A public fruit-inspection service needs an automatic turntable fruit firmness tester for the benches of its laboratories and packhouses. Its inspectors press fruit by hand, and readings differ from person to person. The machine should press a tip into each fruit of a batch at a steady speed and send the force to a PC by USB.

The service buys by tender and keeps equipment for ten years. Its technicians must be able to repair it with hand tools and replace the motion parts from general suppliers. Juice drips on the machine daily, so surfaces that carry fruit must come off for washing, and tips must change, without tools.

The maker is a small instrument firm that machines, prints and assembles, with regular subcontractors for sheet metal, moulding, casting, finishing and electronics.

| Need | Target or limit |
|---|---|
| Batch | 8 fruit, 3 kg in all, 375 g each at most |
| Kiwifruit | 72–75 mm long, 50–57 mm across |
| Round fruit | 65–90 mm |
| Force | measure to 118 N (12 kg); withdraw at 128 N |
| Depth in flesh | 8 mm |
| Speed | probe 20 mm/s, turntable 90°/s |
| Batch time | 60 s at most |
| Existing tips | 7.94 and 11.11 mm, M5 male thread |
| Size without fruit | 450 x 350 x 400 mm high at most |
| Mass without fruit | 5 kg at most |
| Supply | 24 V DC, 30 W |
| Room | 5–35 °C |
| Safety | one action, in reach from all sides, cuts motor power; risk assessment to ISO 12100 |
| Volume | 100 a year |
| Production cost | 700 euros at most |

# The design

**Eight fruit in a circle**

The largest fruit sets the tray. Eight round fruit of 90 mm touch when their centres lie on a radius of 45 / sin 22.5° = 118 mm. I put the probe line at 129 mm, which leaves 9 mm between them. The ring that carries them is 290 mm across, inside the 350 limit.

The test force sets nearly everything else. The tip presses with up to 128 N, 129 mm from the tray's axis. If the tray's 8 mm shaft took that alone, it would see 128 x 0.129 = 16.5 N m, or 330 MPa before counting its flat. So a fixed acetal anvil stands under the test station, 0.2 mm below the tray. The disc bends onto it, and little of the force reaches the shaft.

**One column or two**

A portal over the tray would avoid an overhang. But fruit sweeps a radius of 174 mm, so at the probe line the legs would have to stand more than 234 mm apart. That needs a long stiff beam and closes the sides to loading. I choose one column behind the station.

The overhang from probe to column is 68 mm. The load cell's holes are 40 mm apart, the cell runs 7.5 mm past the hole, and half the carriage is 15 mm, which leaves 5.5 mm for a fence that squares the cell. The tip's 128 N and 8 N from the stripper spring make 136 x 0.068 = 9.25 N m on the guides.

Two hardened 420 stainless rods, 8 mm and 60 mm apart, carry it: 4.6 N m each, or 93 MPa. They aren't stiff. With the largest fruit the carriage works about 145 mm above the spine, and M h / EI = 9.25 x 0.145 / 79 = 0.017 rad lifts the tip 1.2 mm. Thicker rods would help, but want larger bushes and a larger carriage. I keep 8 mm and let the software correct the depth from the measured force.

In the base the force must close in metal. A 5 mm 6061 spine under the deck carries the anvil, and four aluminium posts tie it to a foot plate on which the rods stand. At the front posts the spine sees 128 x 0.056 = 7.2 N m over the 62 x 5 mm that the countersinks leave, 28 MPa. Base wall, acrylic deck and floor stay out of this path.

**Pushing the probe**

The bushes are PTFE-lined bronze with centres 36 mm apart. At a friction of 0.12 the nut must give 136 x (1 + 2 x 0.12 x 68/36) = 198 N, and at 0.2 it must give 239 N.

A belt on a 12.7 mm pulley would ask 239 x 0.00635 = 1.5 N m, too much for a small motor without gears. A Tr8 screw with 4 mm lead reaches 20 mm/s at 300 rpm. A 48 mm long NEMA 17 stepper gives about 0.46 N m there. Less 0.01 for the take-up nut, and at 45% efficiency, that is 2π x 0.45 x 0.45 / 0.004 = 318 N, a third above the worst need.

The screw pushes up while the tip pushes down. A 608 bearing in the top tie takes the thrust; I allow a quarter of its static 1370 N, 340 N. The printed tie spans 60 mm: 240 x 60 / 4 = 3.6 N m over at least 30 x 10 mm is 7 MPa. Because the screw sways with the rods and its coupling is rigid, the motor floats on silicone bushes.

A turned end would make each new screw a job for a lathe, and glue would fix the bearing for good. So the screw is plain Tr8, sawn to 226 mm. A clamp collar under the bearing lifts its inner ring through a 1 mm ring, and a plate with two screws keeps the bearing in its seat. The carriage's top stop leaves 1.6 mm between nut and collar.

**Measuring only the fruit**

The current of a DC motor would be a cheap force signal, but 60 to 100 N of it would be friction. I use a 20 kg bending-beam cell directly over the tip, under the nose of an 8 mm aluminium carriage plate. A set screw in the nose catches the cell's free end at about 150 N, since a stalled motor could press with some 450 N and the cell is rated for 196.

Fruit sticks to the tip, so a sprung acetal ring strips it off. Its spring hangs from a head screwed to the nose, 2.4 mm clear of the cell on each side, so this force isn't measured. The ring rises 16.4 mm and bares 15 mm of tip: enough for 8 mm of flesh and for fingers on the knurl. A hexagon adapter takes the M5 tips.

**Turning, finding and washing the tray**

Starting 3 kg at 129 mm to 90°/s in 0.15 s takes 3 x 0.129² x 10.5 = 0.52 N m; tray and rubbing bring it to about 0.8. A bare 0.26 N m stepper fails. With a 13.73:1 planetary head it gives 0.125 x 13.73 x 0.81 = 1.4 N m. Motor and head are 69 mm long and set the height of the base, with 3 mm left above the floor.

The tray is a 4 mm clear acrylic disc with a nylon ring of eight nests. Lobes on the ring's rim work a roller switch, so each cup is found anew. A printed hub drops over a spigot and a drive pin on the stainless seat, and magnets hold it, so the tray lifts off by hand. Three full cups on one side need about 11 N of hold-down; I expect 24 N from four magnets. Two glides and two rests prop the disc.

**What 100 a year allows**

A mould at perhaps 5,000 euros adds 50 euros to each machine of the first year, for a single piece. The cost aim therefore rules out moulding. Most small plastic pieces are filament-printed in PETG. Wall and cup ring are too large for our filament printer and are sintered in PA12. Plates are laser-cut, and rods, posts and sliding pieces turned. Motors, screw, bushes, bearing, cell and switches are bought in common sizes. The upper bushes pass through the carriage plate into the printed body, so those two are reamed together and stay a pair.

**Leads, assembly, service**

The board lies on the floor plate. The cell's lead leaves by one notch in the wall and rises in a free loop; the home and motor switches share a cable from the other notch. A rocker could be knocked back on, so a latching emergency-stop button on top of the column cuts the supply to both motor drivers. Like plugs would let the two motors, or the two microswitches, be exchanged by mistake, so the six small plugs have from two to seven ways, each its own number.

I build spine, deck and drives as one unit, lower it onto the wall, then add foot, rods, carriage, screw and tie. The floor goes on after that with its leads plugged in, and the tray last. For service five screws free the floor, and the column stays standing.

**Check against the brief**

The model that follows still lacks a top bearing fit for a stall, named under Force, a way to change the bushes by hand and a sealed index switch, named under Repair, and the hood, named under Safety, and can't be released before it has them all.

- Batch and fruit: eight 90 mm fruit fit, with 9 mm between them, or 3 mm after the change under Safety. A centred kiwi clears the index switch's cap by about 2.5 mm. How well round fruit centres itself is to be tested.
- Tray load of 3 kg: met for the drive, 0.8 N m needed of 1.4; the magnets' hold is to be tested.
- Force: met by calculation, 239 N needed and 318 available at the nut. A stall, at some 450 N, would exceed the 340 N that the bearing bears as thrust, so one rated for that thrust must replace it.
- PC: the model has a USB socket wired to the controller; sending the force is to be tested.
- Depth of 8 mm: the stroke allows it; the correction for 1.2 mm of bending is to be tested.
- Speeds: 300 rpm at the screw and 206 rpm at the tray motor, both within the drives' estimated torque; to be tested.
- Batch time: about 3.8 s a fruit and 6.5 s for the first descent and last rise, 37 s in all; to be tested.
- Tips: M5 fits, 11.11 mm passes the head's 14 mm bore, and they change by hand. To reach 8 mm past the raised ring a tip must be 14 mm long; the service has to be asked for the length of its own.
- Size: met without the hood, about 386 x 290 x 351 mm with cables and stop button.
- Mass: about 3.5 kg estimated without the hood, which leaves 1.5 kg for it; to be weighed with the hood on.
- Supply: 24 V met; 30 W not shown. The two drivers are put at 1.4 A, or 34 W, though only one works at a time. The highest draw has to be worked out and tested, and the probe motor's current lowered if it passes 30 W.
- Room: to be tested. I expect the gearbox face 24 K above the room, so near 60 °C at 35, and the PETG block bears about 70. This holds only if the firmware cuts the current of idle motors.
- Washing: met, the tray lifts off.
- Repair: partly missed. Motors, screw and top bearing come out with hand tools, and a new screw only has to be sawn to length. The collar's grip in a stall has to be tested. The index switch isn't sealed, and only its cap and the drainage keep juice off it, so a sealed one must take its place. The bushes still need a press. A draw bolt must replace it, but the lip behind each bush bares only 0.3 mm of its edge, and the other bush is in the way. How the bolt can catch that edge has to be worked out and tested.
- Ten years: not shown. The wear of bushes, nuts and switches has to be worked out once the service says how much fruit it tests a day.
- Safety: partly missed. The emergency-stop button is in reach from all sides, but there is no guard, so the ISO 12100 assessment is open. A hand under the tip would take 128 N, or some 450 N in a stall, so an interlocked clear hood must cut both motors when opened, and must leave the button outside. Fruit sweeps 348 mm of the 350 mm limit, so the probe line must come in to about 122 mm, and column, ring and index switch by as much. This leaves 8 mm a side for the hood and 3 mm between fruit; the hood's shape and cost have to be worked out.
- Cost: not costed; the sum, hood included, has to be set against the 700 euros before release. Printing, laser cutting and bought motion parts serve it.

design.py (build123d, millimetres) builds the pieces and their assembly, and ends with product, the parts list, where each made piece names the folder of its shop programs. Its other words: bodies: what moves as one, the first standing still; joins: how the copies of a body hold; joints: a tree, each at 0 in the pose drawn; holds_by: the pair that keeps a setting, or hand, or load; stops: copies that meet at the end of a range; couples: gears, screws, belts and cables; followers: pushed along until they touch; springs: their two ends; cables: drawn only; order: each copy with the way it comes from, and how far; show: about six seconds of the product at work; carries: the load of its use; yearly: how many are made in a year; spec: the ratings, loads, sizes and flows of such a product; drives: what moves each axis; tools: tool points with their payload; unit: two parts of one bought reducer or screw; tolerances: datums, sizes and fits that matter, by piece. Part 1 of 3:

FILE: design.py
"""Turntable fruit firmness tester: an indexing tray of eight cups under a screw-driven probe on a load cell."""

import math

from build123d import *


# Holes for screws
CLEAR = {2: 2.4, 2.5: 2.9, 3: 3.4, 4: 4.5, 5: 5.5}
CORE = {2.5: 2.05, 3: 2.5, 4: 3.3, 5: 4.2}
PITCH = {2.5: 0.45, 3: 0.5, 4: 0.7, 5: 0.8, 16: 1}
SUNK = {3: 7, 4: 9}
lead_in, press_fit = 0.4, 0.05
insert_d, insert_l, insert_hole = 4, 5, 7

# Axes: the tray turns about the origin, probe and column stand on +x
probe_x, column_x, rod_y = 129, 197, 30
tray_angle = -13.5
probe_down, probe_up = 136, 0.4

# Base
foot_d, foot_h = 16, 3
floor_t, wall_h, wall_t, deck_t = 3, 66, 3, 3
base_front, base_rear, front_r, rear_r = -49, 227, 6, 20
wide_half, narrow_half = 55, 45
waist_from, waist_to, waist_r = 95, 115, 15
wall_z = foot_h + floor_t
deck_z = wall_z + wall_h
top_z = deck_z + deck_t
boss_d, boss_in = 8.4, 5
wall_bosses = [(base_front + boss_in, 0, 180), *[(36, s * (wide_half - boss_in), s * 90) for s in (1, -1)], *[(base_rear - boss_in, s * 20, 0) for s in (1, -1)]]
wall_screws = [(x, y) for x, y, _ in wall_bosses]
# At the rear the floor is screwed to the column's foot alone, so a column that stands taller than the wall isn't jacked up into the deck
floor_screws = [(x, y) for x, y in wall_screws if x < column_x]
feet = [(x, s * y) for x, y in ((-34, 44), (180, 33)) for s in (1, -1)]
vent_x, vent_pitch, vents, vent_w, vent_l = 68, 7, 6, 3, 30
notch_x, notch_w = 150, 4.6
jack_at, usb_at = (146, 26), (150, 50)  # x and z on the far wall
usb_cut, usb_pitch = (13, 12), 28
rods = [(column_x, s * rod_y) for s in (1, -1)]

# Aluminium spine under the deck; four posts tie it to the column's foot, so the probe's force stays in metal and the floor is only a cover
spine_t, spine_front, spine_rear, spine_half, spine_r = 5, -38, 217, 40, 6
spine_z = deck_z - spine_t
spine_screws = [(x, s * 22) for x in (48, 74) for s in (1, -1)]
rod_z = wall_z + spine_t
post_d, post_l = 10, spine_z - rod_z
posts = [(column_x + a * 12, b * 32) for a in (1, -1) for b in (1, -1)]
foot_screws = [(column_x, s * 14) for s in (1, -1)]
end_thread, end_hole, end_chamfer = 11, 14, 0.5

# Probe motor: NEMA 17 face, four M3 on a 31 mm square and a 22 mm pilot
nema17, nema17_holes, nema17_pilot, probe_motor_l, probe_shaft_d, probe_shaft_l = 42.3, 31, 22, 48, 5, 24
probe_motor_screws = [(column_x + a * nema17_holes / 2, b * nema17_holes / 2) for a in (1, -1) for b in (1, -1)]
deck_bore = 24
# The coupling is rigid, so the motor floats on rubber: at 128 N the nut sways 1 mm, and the motor tilts 0.4 degrees after the screw.
# The eight bushes give about 240 N a mm and 58 N m a radian, which leaves under 0.5 N m of bending at the motor's front bearing, where 0.67 are allowed,
# and some 25 N of the thrust; the rest goes to the top tie. The spacers squeeze each flange from 3 to 2.5
mount_d, mount_t, mount_gap, mount_neck_d, mount_neck_l, mount_room = 8, 3, 2.5, 5.5, 2, 9
spacer_d, spacer_l, washer_t = 4, spine_t + 2 * mount_gap, 0.5
probe_motor_z = spine_z - mount_gap

# Tray drive, 17HS13-0404S-PG14: a NEMA 17 motor under a 36 mm planetary head with a 22 mm pilot and four M3 on a 28 mm circle.
# Its 8 x 20 shaft has a flat 15 long, 7 across; the unit ends 3 above the floor
gearbox_d, gearbox_l, gearbox_pilot, gearbox_pcd, gearbox_thread, tray_motor_l = 36, 35, 22, 28, 6, 34
gear_ratio, annulus_r, sun_r, pilot_h = 13.73, 15, 5.5, 2
tray_shaft_d, tray_shaft_l, flat_l, flat_r = 7.98, 20, 15, 3
gearbox_screws = [(a * gearbox_pcd / 2, b * gearbox_pcd / 2) for a, b in ((1, 0), (0, 1), (-1, 0), (0, -1))]
gearbox_window = gearbox_d + 2

# Motor block with its two horns, which carry the glides
block_h, block_roof, block_bore, block_square = 11, 8, 17, 47.14
block_half = [(39, 33, 4), (-24, 33, 12), (-50, 66, 4), (-33, 8, 20)]
block_grooves = [((-34.5, 29), (-29, 12)), ((-28, 33), (-16, 29.5))]
block_screws = [(a * block_square / 2, b * block_square / 2) for a in (1, -1) for b in (1, -1)]
gearbox_z = top_z + block_h - block_roof
tray_motor_z = gearbox_z - gearbox_l
glides = [(-39, s * 44) for s in (1, -1)]
glide_d, glide_pin_d, glide_pin_l = 8, 4, 4
anvil_d, anvil_foot_d, anvil_foot_l, anvil_thread, anvil_hole = 24, 16, deck_t + 0.2, 10.2, 12.5
rest_d, rests = 10, [(100, s * 44) for s in (1, -1)]
tray_float = 0.2

# The seat stays on the shaft. The hub belongs to the tray: a spigot centres it, a pin drives it, and four magnets hold it down with 24 N.
# The worst load, 375 g in each of three front cups, needs 11 N to keep the tray from tipping over the glides.
seat_d, seat_t, seat_boss_d, seat_h, seat_bore = 44, 3, 16, 7, 8
seat_z = gearbox_z + tray_shaft_l - flat_l
disc_z = seat_z + seat_h
hub_w, hub_h, hub_r, hub_hole, nose_d, nose_y = 31, 10, 3, 8, 8, 16.5
hub_ledge, hub_gap, bond_line = 1, 0.2, 0.1
hub_bore, hub_bore_l, spigot_d, spigot_l, hub_screw_z = 16, 8.5, 15.95, 8.4, 3.5  # the spigot centres the tray before its disc is down at the roller
pin_d, pin_m6, pin_l, pin_hole_d, pin_hole_l = 4, 0.01, 8, 4.1, 6.5
pin_seat_d = 3.98  # reamed undersize, since the tray is set down on the pin
magnet_d, magnet_t, magnet_r, magnets = 6, 3, 13, 4
# The lobes stand 2.5 proud of the disc and are bevelled underneath: the disc never meets the index roller, and a lobe that comes down on it pushes it back
disc_d, disc_t = 285, 4
ring_z = disc_z + disc_t
ring_d, ring_bore, ring_t, lobe_ramp = 290, 184, 8, 1.6
# Each cup is a nest of a kiwi's shape, deepest on the probe line: radii along and across the fruit, and depth. Its walls centre the fruit within 2 mm
# and carry it on both sides of the tip. A shallow scoop surrounds it, and a gutter leads the juice inward, away from the switch
cups, cup_along_r, cup_across_r, cup_depth = 8, 54, 31, 6
scoop_r, scoop_depth, scoop_end, gutter_r = 160, 1.5, 122, 3
cup_z = ring_z + ring_t - cup_depth
cup_step = 360 / cups
slot_root, slot_w, slot_r, lobe_r = 107, 27, 12, 13
ring_screw_r, ring_screws, ring_seat = 99, 4, 7
peg_d, peg_l, peg_play, peg_slot_l = 5, 3, 0.15, 8
glide_h = disc_z - tray_float - top_z - block_h
anvil_h, rest_h = disc_z - tray_float - deck_z, disc_z - tray_float - top_z
# Kiwis: length, diameter and end radius, and the turn of each in its cup. All lie in their nests, centred on the probe line
large_kiwi, large_turns = (75, 57, 25), {0: 0, 5: 0, 6: 0, 7: 0}
small_kiwi, small_turns = (72, 50, 21), {1: 180, 2: 180, 3: 180, 4: 180}

# Roller switch, Omron SS-5GL2: two holes 9.5 apart, x along the body, y toward the roller. From the holes the roller stands
# 19.3 when free, trips at 14.5 +-1 and bottoms 1.2 further on; both switches sit in slots and are set to 0.6 past the trip.
switch_l, switch_t, switch_top, switch_foot, switch_holes, switch_tag = 19.8, 6.4, 7.3, 2.9, 9.5, 3.4
lever_pivot, lever_l, lever_t, roller_rise, roller_d = (-8, 8.8), 14.5, 0.3, 3.3, 4.8
lever_end, lever_pressed, lever_rest, lever_free, switch_set = -5, -2.6, 4.5, 20, 3
roller_u = lever_pivot[0] + lever_l * math.cos(math.radians(lever_pressed)) - roller_rise * math.sin(math.radians(lever_pressed))
roller_reach = lever_pivot[1] + lever_l * math.sin(math.radians(lever_pressed)) + roller_rise * math.cos(math.radians(lever_pressed)) + roller_d / 2

# Index switch in its cap, which is set on the holder; the roller rides on the lobes of the ring, which run true to 0.35 of the 0.6 that it allows either way.
# In a slot, or with the tray off, the lever rests on a post of the holder: 1.2 back from its trip, with the roller 0.7 outside the disc.
holder_front, holder_rear, holder_l, holder_h = -13, 11.5, 40, 17.4
cap_front, cap_rear, cap_l, cap_h, cap_bar, cap_slope = -7, 12.5, 41, 10, -2, 2.6
lever_post_d, lever_post_h, lever_post_at = 3, 4, 10
holder_screw_at, holder_foot_at, holder_wire_at, wire_hole = (5.5, 15), (-6, 13), (5.5, 0), 6
seal_d, seal_l, index_wire_d, index_wire_y = 6.7, 5, 1.1, 1.4
index_x, index_y, index_z = ring_d / 2 + roller_reach, -roller_u, top_z + holder_h
holder_screws = [(index_x + holder_screw_at[0], index_y + s * holder_screw_at[1]) for s in (1, -1)]
holder_feet = [(index_x + holder_foot_at[0], index_y + s * holder_foot_at[1]) for s in (1, -1)]
holder_access_d = 6
holder_wire = (index_x + holder_wire_at[0], index_y + holder_wire_at[1])

# Column
rod_bore, rod_d, rod_l = 8, 7.96, 310
screw_d, screw_lead, screw_starts, screw_depth = 8, 4, 2, 1
coupling_d, coupling_l, coupling_z, coupling_step = 20, 25, top_z + 3, 13.5
coupling_screws = [(-6.8, -3, z) for z in (6, 19)]
screw_z = coupling_z + coupling_step
# The plain screw, sawn to length, runs up through a 608 bearing, whose inner ring is lifted by a clamp collar and a thin ring.
# The bearing bears a quarter of its static 1370 N as thrust, 340 N; the test asks 240 at most. A plate keeps its outer ring in the tie
screw_l, screw_end_d = 226, 7.9
bearing_bore, bearing_d, bearing_w, bearing_well = 8, 22, 7, 8
thrust_ring_bore, thrust_ring_d, thrust_ring_t = 8.2, 11.5, 1
clamp_d, clamp_l, clamp_screw = 18, 9, (-6.3, -3, 4.5)
bearing_plate_w, bearing_plate_l, bearing_plate_t, bearing_plate_bore = 26, 40, 2, 19.4
bearing_screws = [(0, s * 16) for s in (1, -1)]

# Carriage: its pieces have their origin on the screw's axis
plate_z, plate_t = top_z + 209, 8
carriage_w, carriage_half, carriage_r = 30, 43, 7
nose_w, nose_end, nose_root_r = 14, probe_x - 9 - column_x, 16
body_t, sleeve_l, sleeve_d, sleeve_end_d = 15, 23, 25, 22.5
body_screws = [(a * 9, b * 15) for a in (1, -1) for b in (1, -1)]
body_screw_seat = 11
# ISO 3547 bushes: the press closes the bore from 8.04 to 8.00, which leaves 0.04 on the rod. Their centres lie 36 apart, over half the tip's overhang.
bush_d, bush_l, bush_press, bush_lip_d = 10, 10, 0.04, 8.6
sleeve_z = plate_z - body_t - sleeve_l
nut_flange_d, nut_flange_t, nut_boss_d, nut_bore, nut_pcd = 22, 3.5, 10.2, 10.3, 16
nut_screws = [(nut_pcd / 2 * math.cos(math.radians(a)), nut_pcd / 2 * math.sin(math.radians(a))) for a in (45, 135, 225, 315)]
take_up_d, take_up_flats, take_up_t, take_up_l, take_up_drop = 17, 14, 2, 8, 9.5
take_up_spring_d, take_up_wire, take_up_coils, take_up_free = 13, 0.9, 2.5, 13
take_up_fitted, take_up_float = take_up_drop - take_up_t, 1.2  # with 1.5 above it, the nut floats by more than the pitch of 2
striker_l, striker_w, striker_h, striker_lip, striker_y = 16, 21, 26, 13, -27.5
striker_screw_y, striker_grip, striker_thread = -22, 10, 7.5
plate_top = plate_z + plate_t
striker_top = plate_top + striker_lip

# Load cell and head
cell_l, cell_w, cell_holes, shim_t, shim_l = 55, 12.7, 40, 1, 15
cell_z = plate_z - shim_t - cell_w
cell_fixed_x = probe_x + cell_holes
cell_lead_x = cell_fixed_x - 10
# A set screw in the nose catches the cell's free end. It is set with 150 N on the tip, which leaves about 0.3 when unloaded;
# the nose is six times as stiff as the cell, so the 450 N of a stall put 195 N on the cell, which is rated for 196 and bears 235
overload_x, overload_gap, overload_l, overload_key_d = probe_x + 6.5, 0.3, 8, 3
# The fence beside the cell has a leg that lands on the switch cap and ends the stroke, with the tip still clear of an empty cup
fence_x, fence_w, leg_x, leg_l, leg_gusset = cell_lead_x - 4, 9, cell_lead_x + 3, 9, 10
leg_z = index_z + cap_h + probe_down
cell_hole, cell_washer_d, cell_washer_t, fence_gap = 5.2, 15, 1.2, 0.2
head_front, head_cheek, head_roof_end, head_w, head_roof_t, head_h = -13, -3, 11, 22, 6, 33
head_jaw_t, head_bore, cell_room = 4, 14, 2.4  # fence and hole let the cell's free end stray 1.9 at most
head_top = plate_top + head_roof_t
head_z = head_top - head_h
# The ring hangs on the spring, whose end coils are sprung open over their seats; only the fruit loads it, with 0.8 N a mm
stripper_d, stripper_wire, stripper_coils, stripper_l, spring_grip = 24, 1.4, 3.5, 28, 0.4
spring_seat_d, spring_seat_l, spring_guide_d = stripper_d - 2 * stripper_wire + spring_grip, 2, 20.8
collar_d, collar_l, collar_step = 17.4, 9, 5.6
foot_ring_d, foot_ring_t, foot_ring_h, foot_ring_bore = 26, 4, 10, 18
foot_ring_z = head_z - stripper_l - foot_ring_t
stripper_travel = head_z - collar_step - foot_ring_z - foot_ring_h
adapter_flats, adapter_l, adapter_thread, adapter_hole = 8, 15, 9.5, 12
stud_l, relief_d, relief_l = 8, 3.8, 2
tip_d, tip_l, tip_crown, tip_grip_d, tip_grip_l = 7.94, 21, 1.6, 10, 11
tip_z = cell_z - adapter_l - tip_l

# Top tie, with the home switch between two cheeks at its back
tie_z, tie_t = plate_z + 27, 20
clamp_z = tie_z - thrust_ring_t - clamp_l
rod_socket, rod_socket_d, bearing_seat_d = rod_z + rod_l - tie_z, 8.02, bearing_d + 0.04
hood_pad, hood_l, hood_gap, hood_cheek = 4, 14, 23, 3
home_y, home_z = striker_y + roller_u, striker_top + roller_reach
hood_drop = tie_z - striker_top - probe_up
home_x = column_x + carriage_w / 2 + hood_pad
home_wall, home_nut_flats, home_nut_t = 3, 4, 1.6
tie_top = tie_z + tie_t
# The motor switch is a latching emergency-stop button. It stands on top of the column, in sight and reach from all sides, and a slap from above turns it off
pod_w, pod_l, pod_wall, pod_roof, pod_hole_d = 28, 37, 2, 3, 5
stop_d, stop_l, stop_y, stop_head_d, stop_nut_flats, stop_nut_t = 16, 28, 17, 30, 19, 3
pod_x, pod_y = carriage_w / 2 + pod_w / 2, home_y + hood_gap / 2 + hood_cheek
pod_hole_y = pod_y + pod_wall + pod_hole_d / 2 + 0.5

# Board on four standoffs
board_x, board_l, board_w, board_t, standoff_d, standoff_l = 80, 84, 76, 1.6, 4.2, 8
board_z = foot_h + standoff_l
board_holes = [(a * 38, b * 34) for a in (1, -1) for b in (1, -1)]
standoffs = [(board_x + x, y) for x, y in board_holes]
board_top = board_z + board_t
header_pitch, xh_pitch = 2.54, 2.5
socket_h, plug_top = 7, board_top + 9.8
controller_l, controller_usb_z, usb_plug_l = 45, 5.7, 16
controller_at, driver_at = (17, 14), {"A2": (-27, -13), "A3": (3, -13)}
# JST XH sockets: x, y on the board, turn and ways. Each has its own number of ways, so that no plug fits another's socket; some ways stay empty
sockets = {"J2": (37, -19.5, 90, 3), "J6": (6, 32, 0, 2), "J7": (20, 32, 0, 6), "J3": (-26, -30, 0, 4), "J4": (4, -30, 0, 7), "J5": (-21, 32, 0, 5)}
# The supply comes in at J1, a latched JST VH, whose plug fits no other socket; front, back and lock are measured from its posts
inlet_at = (37, -5)
vh_pitch, vh_post, vh_hole, vh_post_top, vh_w, vh_wafer_t, vh_plug_top = 3.96, 1.14, 1.7, 10.9, 7.86, 3.2, 16.5
vh_front, vh_back, vh_lock, vh_lock_w, vh_lock_top = -4.8, 2, 3.7, 5.46, 9.4
vh_barb, vh_barb_l, vh_latch_t, vh_play = 0.6, 2, 1, 0.1

# Cables and their clips
cable_d, clip_t, clip_reach = 4, 1, 8
clip_rise = cable_d / 2 + clip_t
floor_clips = [(notch_x + clip_reach, s * 32) for s in (1, -1)]

UP = (Align.CENTER, Align.CENTER, Align.MIN)
DOWN = (Align.CENTER, Align.CENTER, Align.MAX)


# Sketches and places that several pieces share


def at(points, z):
    return [Location((x, y, z)) for x, y in points]


def under(points, z):
    """Places that face down."""
    return [Location((x, y, z), (180, 0, 0)) for x, y in points]


def section(*points):
    """Half a section through the z axis, from (radius, z) corners."""
    with BuildSketch(Plane.XZ) as half:
        Polygon(*points, align=None)
    return half.sketch


def symmetric(half):
    """An outline about the x axis from its corners (x, y, radius) on the +y side, listed from +x to -x."""
    corners = [*half, *[(x, -y, r) for x, y, r in reversed(half)]]
    with BuildSketch() as plan:
        Polygon(*[(x, y) for x, y, _ in corners], align=None)
        for x, y, r in corners:
            fillet(plan.vertices().sort_by_distance((x, y, 0))[0], r)
    return plan.sketch


def base_plan(inset=0):
    with BuildSketch() as plan:
        add(symmetric([(base_rear, narrow_half, rear_r), (waist_to, narrow_half, waist_r), (waist_from, wide_half, waist_r), (base_front, wide_half, front_r)]))
        if inset:
            offset(amount=-inset)
    return plan.sketch


def hub_plan(ledge=0, play=0):
    """A square with two noses; less its ledge, it is the part that lies in the disc."""
    width = hub_w - 2 * ledge + 2 * play
    with BuildSketch() as plan:
        RectangleRounded(width, width, hub_r + play)
        SlotCenterToCenter(2 * nose_y, nose_d + 2 * play, rotation=90)
    return plan.sketch


def motor_plan(width, corner):
    with BuildSketch() as plan:
        Rectangle(width, width)
        chamfer(plan.vertices(), corner)
    return plan.sketch


def two_flats(d, flats):
    with BuildSketch() as plan:
        Circle(d / 2)
        Rectangle(flats, d, mode=Mode.INTERSECT)
    return plan.sketch


def tapped_end(z, way, d, thread, depth):
    """Section of a blind tapped hole that starts at z and runs up (way 1) or down (-1), with its drill point."""
    r, core = d / 2, CORE[d] / 2
    return section(*[(x, z + way * s) for x, s in ((0, 0), (r + 0.3, 0), (r, 0.3), (r, thread), (core, thread), (core, depth), (0, depth + 0.6 * core))])


def stud(z):
    """Section of an M5 stud on a shoulder at z, with its relief."""
    return section((0, z), (relief_d / 2, z), (relief_d / 2, z + relief_l), (2.5, z + relief_l), (2.5, z + stud_l - 0.6), (1.9, z + stud_l), (0, z + stud_l))


# Base


def make_floor_plate():
    """The service cover: it comes off with the board on it, which opens the cable notches and leaves the column standing."""
    with BuildPart() as p:
        with BuildSketch():
            add(base_plan())
            with Locations(floor_screws + foot_screws):
                Circle(CLEAR[3] / 2, mode=Mode.SUBTRACT)
            with Locations(standoffs):
                Circle(standoff_d / 2, mode=Mode.SUBTRACT)
            with Locations(floor_clips):
                Circle(3 / 2, mode=Mode.SUBTRACT)
            # A key reaches the screws that set the index switch
            with Locations(holder_screws):
                Circle(holder_access_d / 2, mode=Mode.SUBTRACT)
            # Air inlets under the tray motor and the drivers
            with Locations((0, 0), (board_x, 0)), GridLocations(vent_pitch, 0, vents, 1):
                SlotOverall(vent_l, vent_w, rotation=90, mode=Mode.SUBTRACT)
        extrude(amount=floor_t)
    return p.part


def make_base_wall():
    with BuildPart() as p:
        with BuildSketch():
            add(base_plan())
            add(base_plan(wall_t), mode=Mode.SUBTRACT)
            with Locations([Location((x, y, 0), turn) for x, y, turn in wall_bosses]):
                Circle(boss_d / 2)
                Rectangle(wall_t, boss_d, align=(Align.MIN, Align.CENTER))
        extrude(amount=wall_h)
        with Locations(at(wall_screws, wall_h) + under(floor_screws, 0)):
            Cylinder(insert_d / 2, insert_hole, align=DOWN, mode=Mode.SUBTRACT)
        # A cable notch at the foot of each side
        with BuildSketch(Plane.XZ):
            with Locations((notch_x, 0)):
                SlotCenterToCenter(2 * clip_rise, notch_w, rotation=90)
        extrude(amount=wide_half, both=True, mode=Mode.SUBTRACT)
        # Far side: supply socket, USB socket and air outlets
        with BuildSketch(Plane.XZ):
            with Locations((0, -wall_z)):
                with Locations(jack_at):
                    Circle(8.2 / 2)
                with Locations(usb_at):
                    RectangleRounded(*usb_cut, 1)
                    with GridLocations(usb_pitch, 0, 2, 1):
                        Circle(CLEAR[3] / 2)
            with Locations((vent_x, wall_h * 0.6)), GridLocations(vent_pitch, 0, vents, 1):
                SlotOverall(vent_l, vent_w, rotation=90)
        extrude(amount=-wide_half - 1, mode=Mode.SUBTRACT)
    return p.part


def make_deck():
    with BuildPart() as p:
        with BuildSketch():
            add(base_plan())
            for places, d in (
                ([(0, 0)], gearbox_window),
                (block_screws, CLEAR[4]),
                (wall_screws + holder_feet + rests, CLEAR[3]),
                (probe_motor_screws, mount_room),
                (spine_screws, CLEAR[2.5]),
                ([(probe_x, 0)], anvil_foot_d + 0.6),
                ([holder_wire], wire_hole),
                (rods, rod_bore + 0.4),
                ([(column_x, 0)], deck_bore),
            ):
                with Locations(places):
                    Circle(d / 2, mode=Mode.SUBTRACT)
            with Locations(holder_screws):
                SlotCenterToCenter(switch_set, CLEAR[3], mode=Mode.SUBTRACT)
        extrude(amount=deck_t)
    return p.part


def spine_blank():
    """The spine as it leaves the laser, with room for the gearbox and the probe motor's shaft, and the index switch's slots."""
    with BuildSketch() as plan:
        add(symmetric([(spine_rear, spine_half, spine_r), (spine_front, spine_half, 3)]))
        Circle(gearbox_window / 2, mode=Mode.SUBTRACT)
        with Locations((column_x, 0)):
            Circle(deck_bore / 2, mode=Mode.SUBTRACT)
        with Locations(holder_screws):
            SlotCenterToCenter(switch_set, CLEAR[3] + 0.2, mode=Mode.SUBTRACT)
    return plan.sketch


def make_spine():
    with BuildPart() as p:
        extrude(spine_blank(), spine_t)
        with Locations(at(holder_feet, spine_t)):
            Hole(CLEAR[3] / 2)
        with Locations(at(block_screws, spine_t)):
            Hole(4 / 2)
        with Locations(at(probe_motor_screws, spine_t)):
            CounterSinkHole(mount_neck_d / 2, mount_neck_d / 2 + 0.3, counter_sink_angle=90)
        with Locations(at(spine_screws, spine_t)):
            Hole(2.5 / 2)
        with Locations((probe_x, 0, spine_t)):
            Hole(CLEAR[4] / 2)
        with Locations(at([holder_wire], spine_t)):
            CounterSinkHole(wire_hole / 2, wire_hole / 2 + lead_in, counter_sink_angle=90)
        with Locations(at(posts, spine_t)):
            CounterSinkHole(CLEAR[4] / 2, SUNK[4] / 2, counter_sink_angle=90)
        with Locations(at(rods, spine_t)):
            CounterSinkHole(rod_bore / 2, rod_bore / 2 + lead_in, counter_sink_angle=90)
    return p.part


def column_foot_blank():
    with BuildSketch() as plan:
        with Locations((column_x, 0)):
            RectangleRounded(2 * (spine_rear - column_x), 2 * spine_half, spine_r)
    return plan.sketch


def make_column_foot():
    """Countersunk screws centre the rods and posts on it, plumb under their holes in the spine."""
    with BuildPart() as p:
        extrude(column_foot_blank(), spine_t)
        with Locations(under(rods + posts, 0)):
            CounterSinkHole(CLEAR[4] / 2, SUNK[4] / 2, counter_sink_angle=90)
        with Locations(at(foot_screws, spine_t)):
            Hole(3 / 2)
    return p.part


def make_post():
    with BuildPart() as p:
        Cylinder(post_d / 2, post_l, align=UP)
        chamfer(p.edges().filter_by(GeomType.CIRCLE), end_chamfer)
        revolve(tapped_end(0, 1, 4, end_thread, end_hole), mode=Mode.SUBTRACT)
        revolve(tapped_end(post_l, -1, 4, end_thread, end_hole), mode=Mode.SUBTRACT)
    return p.part


def tray_support(d, height, screw_size):
    with BuildPart() as p:
        Cylinder(d / 2, height, align=UP)
        chamfer(p.edges().sort_by(Axis.Z)[-1], 1)
        revolve(tapped_end(0, 1, screw_size, anvil_thread, anvil_hole), mode=Mode.SUBTRACT)
    return p.part


def make_anvil():
    """Takes the probe's force from the underside of the tray. Its foot stands on the spine, and its shoulder roofs the hole in the deck."""
    with BuildPart() as p:
        add(tray_support(anvil_d, anvil_h, 4))
        with BuildSketch():
            Circle(anvil_d / 2)
            Circle(anvil_foot_d / 2, mode=Mode.SUBTRACT)
        extrude(amount=anvil_foot_l, mode=Mode.SUBTRACT)
    return p.part


def make_tray_rest():
    """With the glides, it props the disc where a load on one side bends it down."""
    return tray_support(rest_d, rest_h, 3)


# Tray axis


def make_motor_block():
    with BuildPart() as p:
        extrude(symmetric(block_half), block_h)
        # From below: the gearbox's pocket, the seat of its pilot and the way for the tray seat's boss
        pocket, pilot, way, face = gearbox_d / 2 + 0.5, gearbox_pilot / 2 + 0.15, block_bore / 2, block_h - block_roof
        revolve(section(
            (0, 0), (pocket + lead_in, 0), (pocket, lead_in), (pocket, face), (pilot + 0.3, face), (pilot, face + 0.3),
            (pilot, face + pilot_h + 0.2), (way, face + pilot_h + 0.2), (way, block_h), (0, block_h),
        ), mode=Mode.SUBTRACT)
        with Locations(at(gearbox_screws, block_h)):
            CounterSinkHole(CLEAR[3] / 2, SUNK[3] / 2, counter_sink_angle=90)
        with Locations(at(block_screws, block_h)):
            Hole(CLEAR[4] / 2)
        with Locations(at(glides, block_h)):
            CounterSinkHole(glide_pin_d / 2, glide_pin_d / 2 + lead_in, counter_sink_angle=90)
        with BuildSketch(Plane.XY.offset(block_h)):
            for (x0, y0), (x1, y1) in block_grooves:
                for s in (1, -1):
                    SlotCenterPoint(((x0 + x1) / 2, s * (y0 + y1) / 2), (x1, s * y1), 2.4)
        extrude(amount=-1.2, mode=Mode.SUBTRACT)
    return p.part


def make_glide():
    """Props the disc when it is loaded on one side. Its pin is pressed into the block."""
    r, pin = glide_d / 2, (glide_pin_d + press_fit) / 2
    with BuildPart() as p:
        revolve(section((0, -glide_pin_l), (pin - lead_in, -glide_pin_l), (pin, lead_in - glide_pin_l), (pin, 0), (r, 0), (r, glide_h - 1), (r - 1, glide_h), (0, glide_h)))
    return p.part


def make_tray_seat():
    """Screwed to the flat of the gearbox's shaft; of magnetic stainless steel, for the magnets in the hub."""
    with BuildPart() as p:
        Cylinder(seat_boss_d / 2, seat_h, align=UP)
        with Locations((0, 0, seat_h)):
            Cylinder(seat_d / 2, seat_t, align=DOWN)
        chamfer(p.edges().sort_by(Axis.Z)[-1], 0.5)
        with Locations((0, 0, seat_h)):
            Cylinder(spigot_d / 2, spigot_l, align=UP)
        chamfer(p.edges().sort_by(Axis.Z)[-1], 0.8)
        with Locations(under([(0, 0)], 0)):
            CounterSinkHole(seat_bore / 2, seat_bore / 2 + lead_in, counter_sink_angle=90)
        # Set screw over the flat, and the seat of the drive pin
        with BuildSketch(Plane.YZ):
            with Locations((0, seat_h + hub_screw_z)):
                Circle(4 / 2)
        extrude(amount=spigot_d, mode=Mode.SUBTRACT)
        with Locations((0, nose_y, seat_h)):
            CounterSinkHole(pin_seat_d / 2, pin_d / 2 + 0.3, counter_sink_angle=90)
    return p.part


def make_hub():
    """Keyed and bonded into the disc, on which its ledge lies; it stays clear of the seat. The origin lies in the disc's underside."""
    with BuildPart() as p:
        with BuildSketch(Plane.XY.offset(disc_t)):
            add(hub_plan())
        extrude(amount=hub_h - disc_t)
        chamfer(p.edges().group_by(Axis.Z)[-1], 1)
        with BuildSketch(Plane.XY.offset(disc_t)):
            add(hub_plan(hub_ledge))
        extrude(amount=hub_gap - disc_t)
        chamfer(p.edges().group_by(Axis.Z)[0], lead_in)
        # From below: the bore for the spigot, the hole for the drive pin, and the magnets' pockets
        with Locations(under([(0, 0)], hub_gap)):
            Hole(hub_hole / 2)
            CounterSinkHole(hub_bore / 2, hub_bore / 2 + lead_in, hub_bore_l, counter_sink_angle=90)
            with PolarLocations(magnet_r, magnets, 45):
                Cylinder(magnet_d / 2 + bond_line, magnet_t - hub_gap + bond_line, align=DOWN, mode=Mode.SUBTRACT)
        with Locations(under([(0, nose_y)], hub_gap)):
            CounterSinkHole(pin_hole_d / 2, pin_hole_d / 2 + lead_in, pin_hole_l, counter_sink_angle=90)
    return p.part


def make_tray_disc():
    """It passes inside the index roller, so the tray lifts off and goes on at any angle."""
    with BuildPart() as p:
        with BuildSketch():
            Circle(disc_d / 2)
            add(hub_plan(hub_ledge, bond_line), mode=Mode.SUBTRACT)
            with PolarLocations(ring_screw_r, ring_screws):
                Circle(CLEAR[3] / 2, mode=Mode.SUBTRACT)
            # Radial slots centre the ring by its pegs, however it swells
            with PolarLocations(ring_screw_r, ring_screws, cup_step):
                SlotOverall(peg_slot_l, peg_d + peg_play, mode=Mode.SUBTRACT)
        extrude(amount=disc_t)
    return p.part


def trough(r, start, end, z):
    """A round-ended bar along x, whose lowest line lies at z."""
    with BuildPart() as p:
        with BuildSketch(Plane.XY.offset(z + r)):
            SlotCenterPoint(((start + end) / 2, 0), (end, 0), 2 * r)
            split(bisect_by=Plane.XZ)
        revolve(axis=Axis((0, 0, z + r), (1, 0, 0)))
    return p.part


def cup_hollow():
    """What one cup takes out of the ring, on +x: the nest, the scoop round it and the gutter."""
    floor, centre = ring_t - cup_depth, ring_t - cup_depth + cup_across_r
    half = math.sqrt(cup_along_r**2 - (cup_along_r - cup_across_r) ** 2)
    with BuildPart() as p:
        with BuildSketch(Plane.XY.offset(centre)):
            with BuildLine():
                arc = ThreePointArc((probe_x - half, 0), (probe_x, cup_across_r), (probe_x + half, 0))
                Line(arc @ 1, arc @ 0)
            make_face()
        revolve(axis=Axis((0, 0, centre), (1, 0, 0)))
        add(trough(scoop_r, ring_bore / 2 - 10, scoop_end, ring_t - scoop_depth))
        with BuildSketch(Plane.YZ.offset(probe_x - 4)):
            with Locations((0, floor - 0.4 + ring_t)):
                SlotOverall(2 * ring_t, 2 * gutter_r, rotation=90)
        extrude(amount=ring_bore / 2 - probe_x)
        with Locations((ring_bore / 2 - 10, 0, 0)):
            Box(ring_d / 2 - ring_bore / 2 + 20, 2 * cup_across_r, ring_t + 1, align=(Align.MIN, Align.CENTER, Align.MIN), mode=Mode.INTERSECT)
    return p.part


def make_cup_ring():
    """Eight lobes, each with a nest on the probe line; the slots between them work the index switch."""
    rim, ramp = ring_d / 2, disc_d / 2
    with BuildPart() as p:
        with BuildSketch() as plan:
            Circle(rim)
            with PolarLocations(slot_root + rim / 2, cups):
                RectangleRounded(rim, slot_w, slot_r, mode=Mode.SUBTRACT)
            fillet(plan.vertices().filter_by(lambda v: math.hypot(v.X, v.Y) > rim - 0.1), lobe_r)
            Circle(ring_bore / 2, mode=Mode.SUBTRACT)
        extrude(amount=ring_t)
        revolve(section((ramp, 0), (2 * rim - ramp, 0), (2 * rim - ramp, 2 * lobe_ramp)), mode=Mode.SUBTRACT)
        with PolarLocations(ring_screw_r, ring_screws, cup_step):
            Cylinder(peg_d / 2, peg_l, align=DOWN)
        chamfer(p.edges().group_by(Axis.Z)[0], lead_in)
        with PolarLocations(0, cups, cup_step / 2):
            add(cup_hollow(), mode=Mode.SUBTRACT)
        with PolarLocations(ring_screw_r, ring_screws):
            Hole(CLEAR[3] / 2)
            with Locations((0, 0, ring_seat)):
                Cone(3.1, 3.6, ring_t - ring_seat, align=UP, mode=Mode.SUBTRACT)
    return p.part


def make_switch_holder():
    """The origin lies under the middle of the switch's two holes. It is screwed fast; the cap's screws pass it in slots."""
    with BuildPart() as p:
        with BuildSketch():
            with Locations(((holder_front + holder_rear) / 2, 0)):
                RectangleRounded(holder_rear - holder_front, holder_l, 2)
            with Locations([(holder_screw_at[0], s * holder_screw_at[1]) for s in (1, -1)]):
                SlotCenterToCenter(switch_set, CLEAR[3], mode=Mode.SUBTRACT)
        extrude(amount=holder_h)
        with Locations((*holder_wire_at, holder_h)):
            CounterSinkHole(wire_hole / 2, wire_hole / 2 + 0.3, counter_sink_angle=90)
        with Locations(under([(holder_foot_at[0], s * holder_foot_at[1]) for s in (1, -1)], 0)):
            Cylinder(insert_d / 2, insert_hole, align=DOWN, mode=Mode.SUBTRACT)
        # The post on which the lever rests
        with Locations(Location((0, 0, holder_h), 90) * Location((*lever_pivot, 0), lever_rest) * Pos(lever_post_at, (lever_t + lever_post_d) / 2)):
            Cylinder(lever_post_d / 2, lever_post_h, align=UP)
    return p.part


def make_switch_cap():
    """Its front is no higher than the switch, and its bar stands back: the largest fruit that the cups take passes 2 above."""
    with BuildPart() as p:
        with BuildSketch(Plane.XZ):
            Polygon(
                (cap_front, 0), (cap_rear, 0), (cap_rear, cap_h), (cap_bar + cap_slope, cap_h),
                (cap_bar, cap_h - cap_slope), (cap_bar, switch_t), (cap_front, switch_t), align=None,
            )
        extrude(amount=cap_l / 2, both=True)
        fillet(p.edges().filter_by(Axis.Z).group_by(Axis.X)[0], 2)
        chamfer(p.edges().group_by(Axis.X)[-1], 0.5)
        # Room for the switch and its sleeved tags, and two pegs that locate it
        with Locations((cap_front, 0, 0)):
            Box(holder_wire_at[0] + (wire_hole + switch_set) / 2 - cap_front, switch_l + 0.6, switch_t, align=(Align.MIN, Align.CENTER, Align.MIN), mode=Mode.SUBTRACT)
        with Locations((0, 0, switch_t)), GridLocations(0, switch_holes, 1, 2):
            Cylinder(2.2 / 2, 4, align=DOWN)
        chamfer(p.edges(Select.LAST).group_by(Axis.Z)[0], 0.3)
        with Locations(under([(holder_screw_at[0], s * holder_screw_at[1]) for s in (1, -1)], 0)):
            Cylinder(insert_d / 2, cap_h - 1.4, align=DOWN, mode=Mode.SUBTRACT)
    return p.part


# Column and carriage


def make_guide_rod():
    with BuildPart() as p:
        Cylinder(rod_d / 2, rod_l, align=UP)
        chamfer(p.edges().filter_by(GeomType.CIRCLE), end_chamfer)
        revolve(tapped_end(0, 1, 4, end_thread, end_hole), mode=Mode.SUBTRACT)
        revolve(tapped_end(rod_l, -1, 4, end_thread, end_hole), mode=Mode.SUBTRACT)
    return p.part


def carriage_blank():
    """The carriage plate as it leaves the laser: a bar across the rods, with a nose over the load cell."""
    half = carriage_w / 2
    return symmetric([(half, carriage_half, carriage_r), (-half, carriage_half, carriage_r), (-half, nose_w / 2, nose_root_r), (nose_end, nose_w / 2, 1)])


def make_carriage_plate():
    with BuildPart() as p:
        extrude(carriage_blank(), plate_t)
        with Locations(at([(0, rod_y), (0, -rod_y)], plate_t)):
            CounterSinkHole(bush_d / 2, bush_d / 2 + lead_in, counter_sink_angle=90)
        with Locations((0, 0, plate_t)):
            CounterSinkHole(nut_bore / 2, nut_bore / 2 + lead_in, counter_sink_angle=90)
        with Locations(at(nut_screws + body_screws, plate_t)):
            Hole(3 / 2)
        with Locations((cell_fixed_x - column_x, 0, plate_t)):
            Hole(cell_hole / 2)
        with Locations(at([(probe_x - column_x, 0), (overload_x - column_x, 0)], plate_t)):
            Hole(4 / 2)
        with Locations(Location((carriage_w / 2, striker_screw_y, plate_t / 2), (0, 90, 0))):
            Cylinder(3 / 2, striker_thread, align=DOWN, mode=Mode.SUBTRACT)
            Cylinder(CORE[3] / 2, striker_thread + 2, align=DOWN, mode=Mode.SUBTRACT)
    return p.part


def make_carriage_body():
    """Hangs under the plate, from z = 0 down; the lower bushes sit at the very ends of its sleeves."""
    sleeves = [(0, rod_y), (0, -rod_y)]
    cell_end = probe_x + (cell_holes + cell_l) / 2 - column_x
    with BuildPart() as p:
        with BuildSketch():
            RectangleRounded(carriage_w, 2 * carriage_half, carriage_r)
            # A fence squares the load cell and grips its lead
            with Locations((cell_end + fence_gap, -cell_w / 2)):
                Rectangle(-cell_end, cell_w + 2, align=Align.MIN)
            with Locations((fence_x - column_x, cell_w / 2 + fence_gap)):
                Rectangle(column_x - fence_x, fence_w, align=Align.MIN)
        extrude(amount=-body_t)
        with Locations(at(sleeves, -body_t)):
            Cone(sleeve_end_d / 2, sleeve_d / 2, sleeve_l, align=DOWN)
        chamfer(p.edges().group_by(Axis.Z)[0], 1)
        # The leg that is the lower stop, with its gusset
        front, back, foot = leg_x - column_x, leg_x + leg_l - column_x, leg_z - plate_z
        with BuildSketch(Plane.XZ.offset(-cell_w / 2 - fence_gap)):
            Polygon((front, -body_t), (front, foot), (back, foot), (back, -body_t - leg_gusset), (back + leg_gusset, -body_t), align=None)
        extrude(amount=-fence_w)
        chamfer(p.edges().group_by(Axis.Z)[0], lead_in)
        # The upper bush dowels the body to the plate; the working stroke drags the lower one toward its shoulder
        seat, lip, end = bush_d / 2, bush_lip_d / 2, sleeve_z - plate_z
        upper, lower = plate_t - bush_l - 0.5, end + bush_l + 0.5
        bore = section(
            (0, 0), (seat + lead_in, 0), (seat, -lead_in), (seat, upper), (lip, upper - seat + lip),
            (lip, lower + seat - lip), (seat, lower), (seat, end + lead_in), (seat + lead_in, end), (0, end),
        )
        for x, y in sleeves:
            revolve(Pos(x, y) * bore, Axis((x, y, 0), (0, 0, 1)), mode=Mode.SUBTRACT)
        with Locations(under(body_screws, -body_t)):
            CounterBoreHole(CLEAR[3] / 2, 6.2 / 2, body_t - body_screw_seat)
        # Keyed pocket for the take-up nut
        pocket, floor, way = take_up_d / 2 + 0.2, -take_up_drop - take_up_float, screw_d / 2 + 0.7
        revolve(section((0, 0), (0, -body_t), (way, -body_t), (way, floor - pocket + way), (pocket, floor), (pocket, 0)), mode=Mode.SUBTRACT)
        with GridLocations(take_up_flats + 0.3 + 2, 0, 2, 1):
            Box(2, take_up_flats, body_t, align=DOWN)
        with BuildSketch(Plane.XZ):
            with Locations((cell_lead_x - column_x, -shim_t - cell_w / 2)):
                Circle(cable_d / 2 - 0.1)
                Rectangle(cable_d - 0.6, body_t, align=(Align.CENTER, Align.MAX))
        extrude(amount=-cell_w - 4, mode=Mode.SUBTRACT)
    return p.part


def make_striker():
    """Works the home switch; its lip lies on the carriage plate, whose upper rear edge is the origin."""
    with BuildPart() as p:
        with BuildSketch(Plane.XZ) as side:
            with Locations((0, striker_lip)):
                Rectangle(striker_l, striker_h, align=(Align.MIN, Align.MAX))
                Rectangle(4, striker_lip, align=Align.MAX)
            fillet(side.vertices().group_by(Axis.X)[-1], 2)
        extrude(amount=striker_w / 2, both=True)
        with Locations(Location((striker_l, striker_screw_y - striker_y, -plate_t / 2), (0, 90, 0))):
            CounterBoreHole(CLEAR[3] / 2, 6.2 / 2, striker_l - striker_grip)
    return p.part


def make_top_tie():
    """Joins the rods, takes the screw's thrust on a ball bearing, and carries the home switch and the motor switch."""
    rod_ends = [(0, rod_y), (0, -rod_y)]
    with BuildPart() as p:
        with BuildSketch():
            RectangleRounded(carriage_w, 2 * carriage_half, carriage_r)
        extrude(amount=tie_t)
        with Locations((carriage_w / 2, home_y, -hood_drop)):
            Box(hood_l, hood_gap + 2 * hood_cheek, tie_t + hood_drop, align=(Align.MIN, Align.CENTER, Align.MIN))
            with Locations((hood_pad, 0, 0)):
                Box(hood_l, hood_gap, tie_t + hood_drop, align=(Align.MIN, Align.CENTER, Align.MIN), mode=Mode.SUBTRACT)
        # Pod for the motor switch, open underneath, with a hole for its wires
        with Locations((pod_x, pod_y + pod_l / 2, 0)):
            Box(pod_w, pod_l, tie_t, align=UP)
            Box(pod_w - 2 * pod_wall, pod_l - 2 * pod_wall, tie_t - pod_roof, align=UP, mode=Mode.SUBTRACT)
        fillet(p.edges().filter_by(Axis.Z).group_by(Axis.X)[-1], pod_wall)
        with BuildSketch(Plane.XY.offset(tie_t)):
            with Locations((pod_x, stop_y)):
                Circle(stop_d / 2 + 0.1)
            with Locations((pod_x, pod_hole_y)):
                Circle(pod_hole_d / 2)
        extrude(amount=-pod_roof, mode=Mode.SUBTRACT)
        with Locations(under(rod_ends, 0)):
            CounterSinkHole(rod_socket_d / 2, rod_bore / 2 + 0.5, rod_socket, counter_sink_angle=90)
            Hole(CLEAR[4] / 2)
        # Bearing seat, whose shoulder touches the outer ring only
        seat, shoulder = bearing_seat_d / 2, bearing_d / 2 - 2
        revolve(section((0, 0), (seat + lead_in, 0), (seat, lead_in), (seat, bearing_w), (shoulder, bearing_w), (shoulder, bearing_well), (0, bearing_well)), mode=Mode.SUBTRACT)
        with Locations(under(bearing_screws, 0)):
            Cylinder(insert_d / 2, insert_hole, align=DOWN, mode=Mode.SUBTRACT)
        # Slots for the home switch's screws, and channels from above for their nuts
        with BuildSketch(Plane.YZ.offset(home_x - column_x)):
            with Locations((home_y, home_z - tie_z)), GridLocations(switch_holes, 0, 2, 1):
                SlotCenterToCenter(switch_set, CLEAR[2], rotation=90)
        extrude(amount=-7, mode=Mode.SUBTRACT)
        with Locations((home_x - column_x - home_wall, home_y, home_z - tie_z - switch_set - 1)), GridLocations(0, switch_holes, 1, 2):
            Box(home_nut_t + 0.3, home_nut_flats + 0.3, tie_t, align=(Align.MAX, Align.CENTER, Align.MIN), mode=Mode.SUBTRACT)
    return p.part


def make_thrust_ring():
    """Lies between the clamp collar and the bearing's inner ring, and keeps the collar off the outer one."""
    return sleeve(thrust_ring_bore, thrust_ring_d, thrust_ring_t)


def make_bearing_plate():
    """Screwed under the tie; it touches the bearing's outer ring only, and the collar turns in its bore."""
    with BuildPart() as p:
        with BuildSketch():
            RectangleRounded(bearing_plate_w, bearing_plate_l, 4)
            Circle(bearing_plate_bore / 2, mode=Mode.SUBTRACT)
            with Locations(bearing_screws):
                Circle(CLEAR[3] / 2, mode=Mode.SUBTRACT)
        extrude(amount=bearing_plate_t)
    return p.part


# Head


def make_cell_shim():
    """Sets the gap in which the cell bends."""
    with BuildPart() as p:
        with BuildSketch():
            RectangleRounded(shim_l, cell_w, 1)
            Circle(CLEAR[5] / 2, mode=Mode.SUBTRACT)
        extrude(amount=shim_t)
    return p.part


def make_head():
    """Screwed to the nose of the plate and clear of the cell, so the stripper spring's force isn't measured."""
    with BuildPart() as p:
        with BuildSketch():
            with Locations(((head_front + head_roof_end) / 2, 0)):
                RectangleRounded(head_roof_end - head_front, head_w, 4.5)
        extrude(amount=head_h)
        chamfer(p.edges().group_by(Axis.Z)[-1], 1.5)
        Cylinder(stripper_d / 2, head_jaw_t, align=UP)
        with Locations((head_cheek, 0, head_jaw_t)):
            Box(stripper_d, stripper_d, head_h - head_jaw_t - head_roof_t, align=(Align.MIN, Align.CENTER, Align.MIN), mode=Mode.SUBTRACT)
        with Locations((column_x + nose_end - probe_x - 0.2, 0, head_jaw_t)):
            Box(stripper_d, nose_w + 0.3, head_h - head_jaw_t - head_roof_t, align=(Align.MIN, Align.CENTER, Align.MIN), mode=Mode.SUBTRACT)
        with Locations((column_x + nose_end - probe_x - 0.2, 0, head_jaw_t)):
            Box(stripper_d, cell_w + 2 * cell_room, plate_z - head_z - head_jaw_t, align=(Align.MIN, Align.CENTER, Align.MIN), mode=Mode.SUBTRACT)
        # The spring's seat, and a collar over which the stripper ring slides up to the step
        seat, guide, collar = spring_seat_d / 2, spring_guide_d / 2, collar_d / 2
        revolve(section(
            (0, 0), (0, -collar_l), (collar - 0.8, -collar_l), (collar, 1.4 - collar_l), (collar, -collar_step),
            (guide, -collar_step), (guide, -spring_seat_l - 1), (seat, -spring_seat_l), (seat, 0),
        ))
        with Locations((0, 0, head_jaw_t)):
            Cylinder(head_bore / 2, head_jaw_t + collar_l, align=DOWN, mode=Mode.SUBTRACT)
        with Locations((0, 0, head_h)):
            Hole(CLEAR[4] / 2, head_roof_t)
        # A key reaches the overload screw through the roof
        with Locations((overload_x - probe_x, 0, head_h)):
            Hole(overload_key_d / 2, head_roof_t)
    return p.part


def make_tip_adapter():
    """M5 stud, thread-locked in the cell; M5 socket for the 8 and 11 mm tips and for the 40 mm plate, whose long stem passes through the ring."""
    with BuildPart() as p:
        with BuildSketch():
            RegularPolygon(adapter_flats / 2, 6, major_radius=False)
        extrude(amount=adapter_l)
        revolve(stud(adapter_l))
        revolve(tapped_end(0, 1, 5, adapter_thread, adapter_hole), mode=Mode.SUBTRACT)
    return p.part


def make_tip():
    """The 7.94 mm (5/16 inch) Magness-Taylor tip for kiwis and pears. With the ring pushed up, 15 mm of it stand free, 5 of them knurled; it goes in finger-tight."""
    r, grip = tip_d / 2, tip_grip_d / 2
    with BuildPart() as p:
        with BuildSketch(Plane.XZ):
            with BuildLine():
                TangentArc((0, 0), (r, tip_crown), tangent=(1, 0))
                Polyline((r, tip_crown), (r, tip_l - tip_grip_l - 1), (grip, tip_l - tip_grip_l), (grip, tip_l - 0.4), (grip - 0.4, tip_l), (0, tip_l), (0, 0))
            make_face()
        revolve()
        revolve(stud(tip_l))
    return p.part


def make_stripper_ring():
    r, seat, guide, bore = foot_ring_d / 2, spring_seat_d / 2, spring_guide_d / 2, foot_ring_bore / 2
    with BuildPart() as p:
        revolve(section(
            (bore + 1, 0), (r - 0.8, 0), (r, 0.8), (r, foot_ring_t), (seat, foot_ring_t), (seat, foot_ring_t + spring_seat_l),
            (guide, foot_ring_t + spring_seat_l + 1), (guide, foot_ring_h - lead_in), (guide - lead_in, foot_ring_h), (bore + lead_in, foot_ring_h),
            (bore, foot_ring_h - lead_in), (bore, 1),
        ))
    return p.part


def coil(outer, wire, length):
    with BuildPart() as p:
        Cylinder(outer / 2, length, align=UP)
        Hole(outer / 2 - wire)
    return p.part


def make_stripper_spring():
    """The envelope of the coil, with a slit because its end turns are open and spring apart"""
    with BuildPart() as p:
        add(coil(stripper_d, stripper_wire, stripper_l))
        Box(stripper_d, 0.3, stripper_l, align=(Align.MIN, Align.CENTER, Align.MIN), mode=Mode.SUBTRACT)
    return p.part


def make_take_up_spring():
    return coil(take_up_spring_d, take_up_wire, take_up_fitted)


def make_main_board():
    with BuildPart() as p:
        with BuildSketch():
            RectangleRounded(board_l, board_w, 3)
            with Locations(board_holes):
                Circle(3.2 / 2, mode=Mode.SUBTRACT)
            with Locations(inlet_at), GridLocations(vh_pitch, 0, 2, 1):
                Circle(vh_hole / 2, mode=Mode.SUBTRACT)
        extrude(amount=board_t)
    return p.part

# Bought units; motors have their origin on the mounting face


def stepper_case(width, length, cap, rotor_d, shaft_d):
    """Two end caps and the laminations between them, with the room of the rotor and the outlet of the lead on +x."""
    with BuildPart() as p:
        extrude(motor_plan(width - 0.6, width * 0.15), -length)
        extrude(motor_plan(width, width * 0.09), -cap)
        extrude(Pos(0, 0, -length) * motor_plan(width, width * 0.09), cap)
        with Locations((width / 2, 0, cap / 2 - length)):
            Box(6, 12, cap - 2)
        with Locations((0, 0, -cap)):
            Cylinder(rotor_d / 2 + 0.3, length - 2 * cap, align=DOWN, mode=Mode.SUBTRACT)
        Cylinder(shaft_d / 2 + 0.03, length - 2, align=DOWN, mode=Mode.SUBTRACT)
    return p.part


def stepper_rotor(length, cap, rotor_d, shaft_d, shaft_l):
    with BuildPart() as p:
        with Locations((0, 0, shaft_l)):
            Cylinder(shaft_d / 2, shaft_l + length - 2.5, align=DOWN)
        chamfer(p.edges().sort_by(Axis.Z)[-1], lead_in)
        with Locations((0, 0, -cap - 0.1)):
            Cylinder(rotor_d / 2, length - 2 * cap - 0.2, align=DOWN)
    return p.part


def make_probe_motor():
    with BuildPart() as p:
        add(stepper_case(nema17, probe_motor_l, 9, 25, probe_shaft_d))
        Cylinder(nema17_pilot / 2, pilot_h, align=UP)
        Cylinder(probe_shaft_d / 2 + 0.03, pilot_h, align=UP, mode=Mode.SUBTRACT)
        with GridLocations(nema17_holes, nema17_holes, 2, 2):
            Cylinder(3 / 2, 5.5, align=DOWN, mode=Mode.SUBTRACT)
    return p.part


def make_probe_rotor():
    return stepper_rotor(probe_motor_l, 9, 25, probe_shaft_d, probe_shaft_l)


def make_tray_motor():
    return stepper_case(nema17, tray_motor_l, 9, 25, probe_shaft_d)


def make_tray_rotor():
    """With the sun pinion, whose teeth aren't drawn."""
    with BuildPart() as p:
        add(stepper_rotor(tray_motor_l, 9, 25, probe_shaft_d, 1))
        Cylinder(sun_r, 17, align=UP)
    return p.part


def make_tray_gearbox():
    with BuildPart() as p:
        Cylinder(gearbox_d / 2, gearbox_l, align=DOWN)
        with Locations((0, 0, -gearbox_l)):
            Cylinder(nema17 / 2, 5, align=UP)
            Cylinder(annulus_r, gearbox_l - 12, align=UP, mode=Mode.SUBTRACT)
        Cylinder(gearbox_pilot / 2, pilot_h, align=UP)
        Hole(tray_shaft_d / 2 + 0.03)
        with Locations(gearbox_screws):
            Cylinder(3 / 2, gearbox_thread, align=DOWN, mode=Mode.SUBTRACT)
    return p.part


def make_tray_shaft():
    """The output shaft with its flat, and its planet carrier. The two stages are drawn as one, without teeth"""
    with BuildPart() as p:
        with Locations((0, 0, tray_shaft_l)):
            Cylinder(tray_shaft_d / 2, tray_shaft_l + 13, align=DOWN)
        chamfer(p.edges().sort_by(Axis.Z)[-1], lead_in)
        with Locations((flat_r, 0, tray_shaft_l)):
            Box(tray_shaft_d, tray_shaft_d, flat_l, align=(Align.MIN, Align.CENTER, Align.MAX), mode=Mode.SUBTRACT)
        with Locations((0, 0, -12.1)):
            Cylinder(annulus_r - 1, 4.9, align=DOWN)
        with Locations((0, 0, -17)), PolarLocations((annulus_r + sun_r) / 2, 3):
            Cylinder((annulus_r - sun_r) / 2 - 0.25, 16, align=DOWN)
    return p.part


def make_motor_mount():
    """Rubber top-hat bush, drawn unsqueezed; the origin lies under its flange."""
    bore, neck = spacer_d / 2, mount_neck_d / 2
    with BuildPart() as p:
        revolve(section((bore, -mount_neck_l), (neck, -mount_neck_l), (neck, 0), (mount_d / 2, 0), (mount_d / 2, mount_t), (bore, mount_t)))
    return p.part


def make_coupling():
    with BuildPart() as p:
        Cylinder(coupling_d / 2, coupling_l, align=UP)
        chamfer(p.edges().filter_by(GeomType.CIRCLE), 0.6)
        Hole(probe_shaft_d / 2)
        with Locations((0, 0, coupling_l)):
            CounterSinkHole(screw_d / 2, screw_d / 2 + lead_in, coupling_l - coupling_step, counter_sink_angle=90)
        Box(coupling_d, 1, coupling_l, align=(Align.MAX, Align.CENTER, Align.MIN), mode=Mode.SUBTRACT)
        with Locations((0, 0, coupling_l / 2)):
            Box(coupling_d, coupling_d, 1, align=(Align.CENTER, Align.MAX, Align.CENTER), mode=Mode.SUBTRACT)
        with Locations([Location(spot, (90, 0, 0)) for spot in coupling_screws]):
            Cylinder(5.8 / 2, coupling_d, align=UP, mode=Mode.SUBTRACT)
            Cylinder(3.2 / 2, 3, align=DOWN, mode=Mode.SUBTRACT)
            Cylinder(3 / 2, coupling_d, align=DOWN, mode=Mode.SUBTRACT)
    return p.part


def make_bearing_inner():
    """A bead stands for the balls, which hold this ring in the outer one."""
    with BuildPart() as p:
        Cylinder(12.5 / 2, bearing_w, align=UP)
        with Locations((0, 0, bearing_w / 2)):
            Cylinder(8, 3.9)
        Hole(bearing_bore / 2)
    return p.part


def make_bearing_outer():
    with BuildPart() as p:
        add(sleeve(12.6, bearing_d, bearing_w))
        with Locations((0, 0, bearing_w / 2)):
            Cylinder(8.05, 4, mode=Mode.SUBTRACT)
    return p.part


def make_clamp_collar():
    """Drawn closed on the screw."""
    with BuildPart() as p:
        Cylinder(clamp_d / 2, clamp_l, align=UP)
        chamfer(p.edges().filter_by(GeomType.CIRCLE), 0.6)
        Hole(screw_end_d / 2)
        Box(clamp_d, 1, clamp_l, align=(Align.MAX, Align.CENTER, Align.MIN), mode=Mode.SUBTRACT)
        with Locations(Location(clamp_screw, (90, 0, 0))):
            Cylinder(5.8 / 2, clamp_d, align=UP, mode=Mode.SUBTRACT)
            Cylinder(3.2 / 2, 3, align=DOWN, mode=Mode.SUBTRACT)
            Cylinder(3 / 2, clamp_d, align=DOWN, mode=Mode.SUBTRACT)
    return p.part


def make_lead_screw():
    """Tr8x4 (P2), two starts, right hand, threaded from end to end; at the collar and the bearing its thread isn't drawn."""
    r, root, length = screw_d / 2, screw_d / 2 - screw_depth, screw_l
    polar = lambda radius, angle: (radius * math.cos(math.radians(angle)), radius * math.sin(math.radians(angle)))
    pitch = 360 // screw_starts
    land = 0.36 * pitch
    with BuildSketch() as cut:
        with BuildLine():
            for a in range(0, 360, pitch):
                CenterArc((0, 0), r, a, land)
                Line(polar(r, a + land), polar(root, a + pitch / 2))
                CenterArc((0, 0), root, a + pitch / 2, land)
                Line(polar(root, a + pitch / 2 + land), polar(r, a + pitch))
        make_face()
    step = 3 * screw_lead
    steps = int((clamp_z - screw_z) / step)
    flanks = Solid.extrude_linear_with_rotation(cut.face(), (0, 0, 0), (0, 0, step), 3 * 360).faces().filter_by(GeomType.PLANE, reverse=True)
    skin = [cut.face(), Pos(0, 0, steps * step) * cut.face(), *[Pos(0, 0, k * step) * face for k in range(steps) for face in flanks]]
    with BuildPart() as p:
        with Locations((0, 0, length)):
            Cylinder(screw_end_d / 2, length - steps * step, align=DOWN)
        chamfer(p.edges().sort_by(Axis.Z)[-1], 0.5)
        add(Solid(Shell(skin)), clean=False)
    return p.part


def make_lead_nut():
    """The origin lies under the flange. Its thread, like the take-up nut's, is drawn as a plain bore"""
    with BuildPart() as p:
        Cylinder(nut_flange_d / 2, nut_flange_t, align=UP)
        with Locations((0, 0, nut_flange_t + 3.5)):
            Cylinder(nut_boss_d / 2, 15, align=DOWN)
        Hole(screw_d / 2 + 0.05)
        with Locations(nut_screws):
            Hole(CLEAR[3] / 2)
    return p.part


def make_take_up_nut():
    with BuildPart() as p:
        extrude(two_flats(take_up_d, take_up_flats), take_up_t)
        Cylinder(nut_boss_d / 2, take_up_l, align=UP)
        Hole(screw_d / 2 + 0.05)
    return p.part


def sleeve(bore, outside, length):
    with BuildPart() as p:
        Cylinder(outside / 2, length, align=UP)
        Hole(bore / 2)
    return p.part


def make_load_cell():
    """The origin lies under the hole of the free end."""
    with BuildPart() as p:
        with BuildSketch(Plane.XZ):
            with Locations((cell_holes / 2, cell_w / 2)):
                Rectangle(cell_l, cell_w)
                with GridLocations(6, 0, 2, 1):
                    Circle(4.4, mode=Mode.SUBTRACT)
        extrude(amount=cell_w / 2, both=True)
        with Locations((0, 0), (cell_holes, 0)):
            Hole(5 / 2)
    return p.part


def make_switch():
    with BuildPart() as p:
        with BuildSketch():
            with Locations((0, (switch_top - switch_foot) / 2)):
                RectangleRounded(switch_l, switch_top + switch_foot, 0.5)
            with GridLocations(switch_holes, 0, 2, 1):
                Circle(2.4 / 2, mode=Mode.SUBTRACT)
        extrude(amount=switch_t)
        with Locations((0, -switch_foot, switch_t / 2)), GridLocations(8, 0, 3, 1):
            Box(0.5, switch_tag, 3.2, align=(Align.CENTER, Align.MAX, Align.CENTER))
        # Two lugs carry the lever
        with Locations((*lever_pivot, switch_t / 2)), Locations((0, -0.5, 2.5), (0, -0.5, -2.5)):
            Box(3, 2.8, 1.2)
    return p.part


def make_switch_lever():
    """The origin lies on its pivot."""
    with BuildPart() as p:
        Cylinder(0.6, 3.7)
        Box(lever_l, lever_t, 3.6, align=(Align.MIN, Align.CENTER, Align.CENTER))
        with Locations((lever_l, roller_rise, 0)):
            Cylinder(roller_d / 2, 3.2)
            with Locations((0, 0, 1.65), (0, 0, -1.65)):
                Box(2.6, roller_rise, 0.3, align=(Align.CENTER, Align.MAX, Align.CENTER))
    return p.part


def make_usb_socket():
    """The origin lies on the inside of the panel; the body points to -z."""
    with BuildPart() as p:
        with BuildSketch():
            SlotOverall(usb_pitch + 9, 10)
        extrude(amount=-6)
        Box(16, 15, 20, align=DOWN)
        Box(usb_cut[0] - 0.8, usb_cut[1] - 0.8, wall_t, align=UP)
        with Locations((0, 0, wall_t)):
            Box(8.5, 7.8, 9, align=DOWN, mode=Mode.SUBTRACT)
        with GridLocations(usb_pitch, 0, 2, 1):
            Hole(3 / 2)
    return p.part
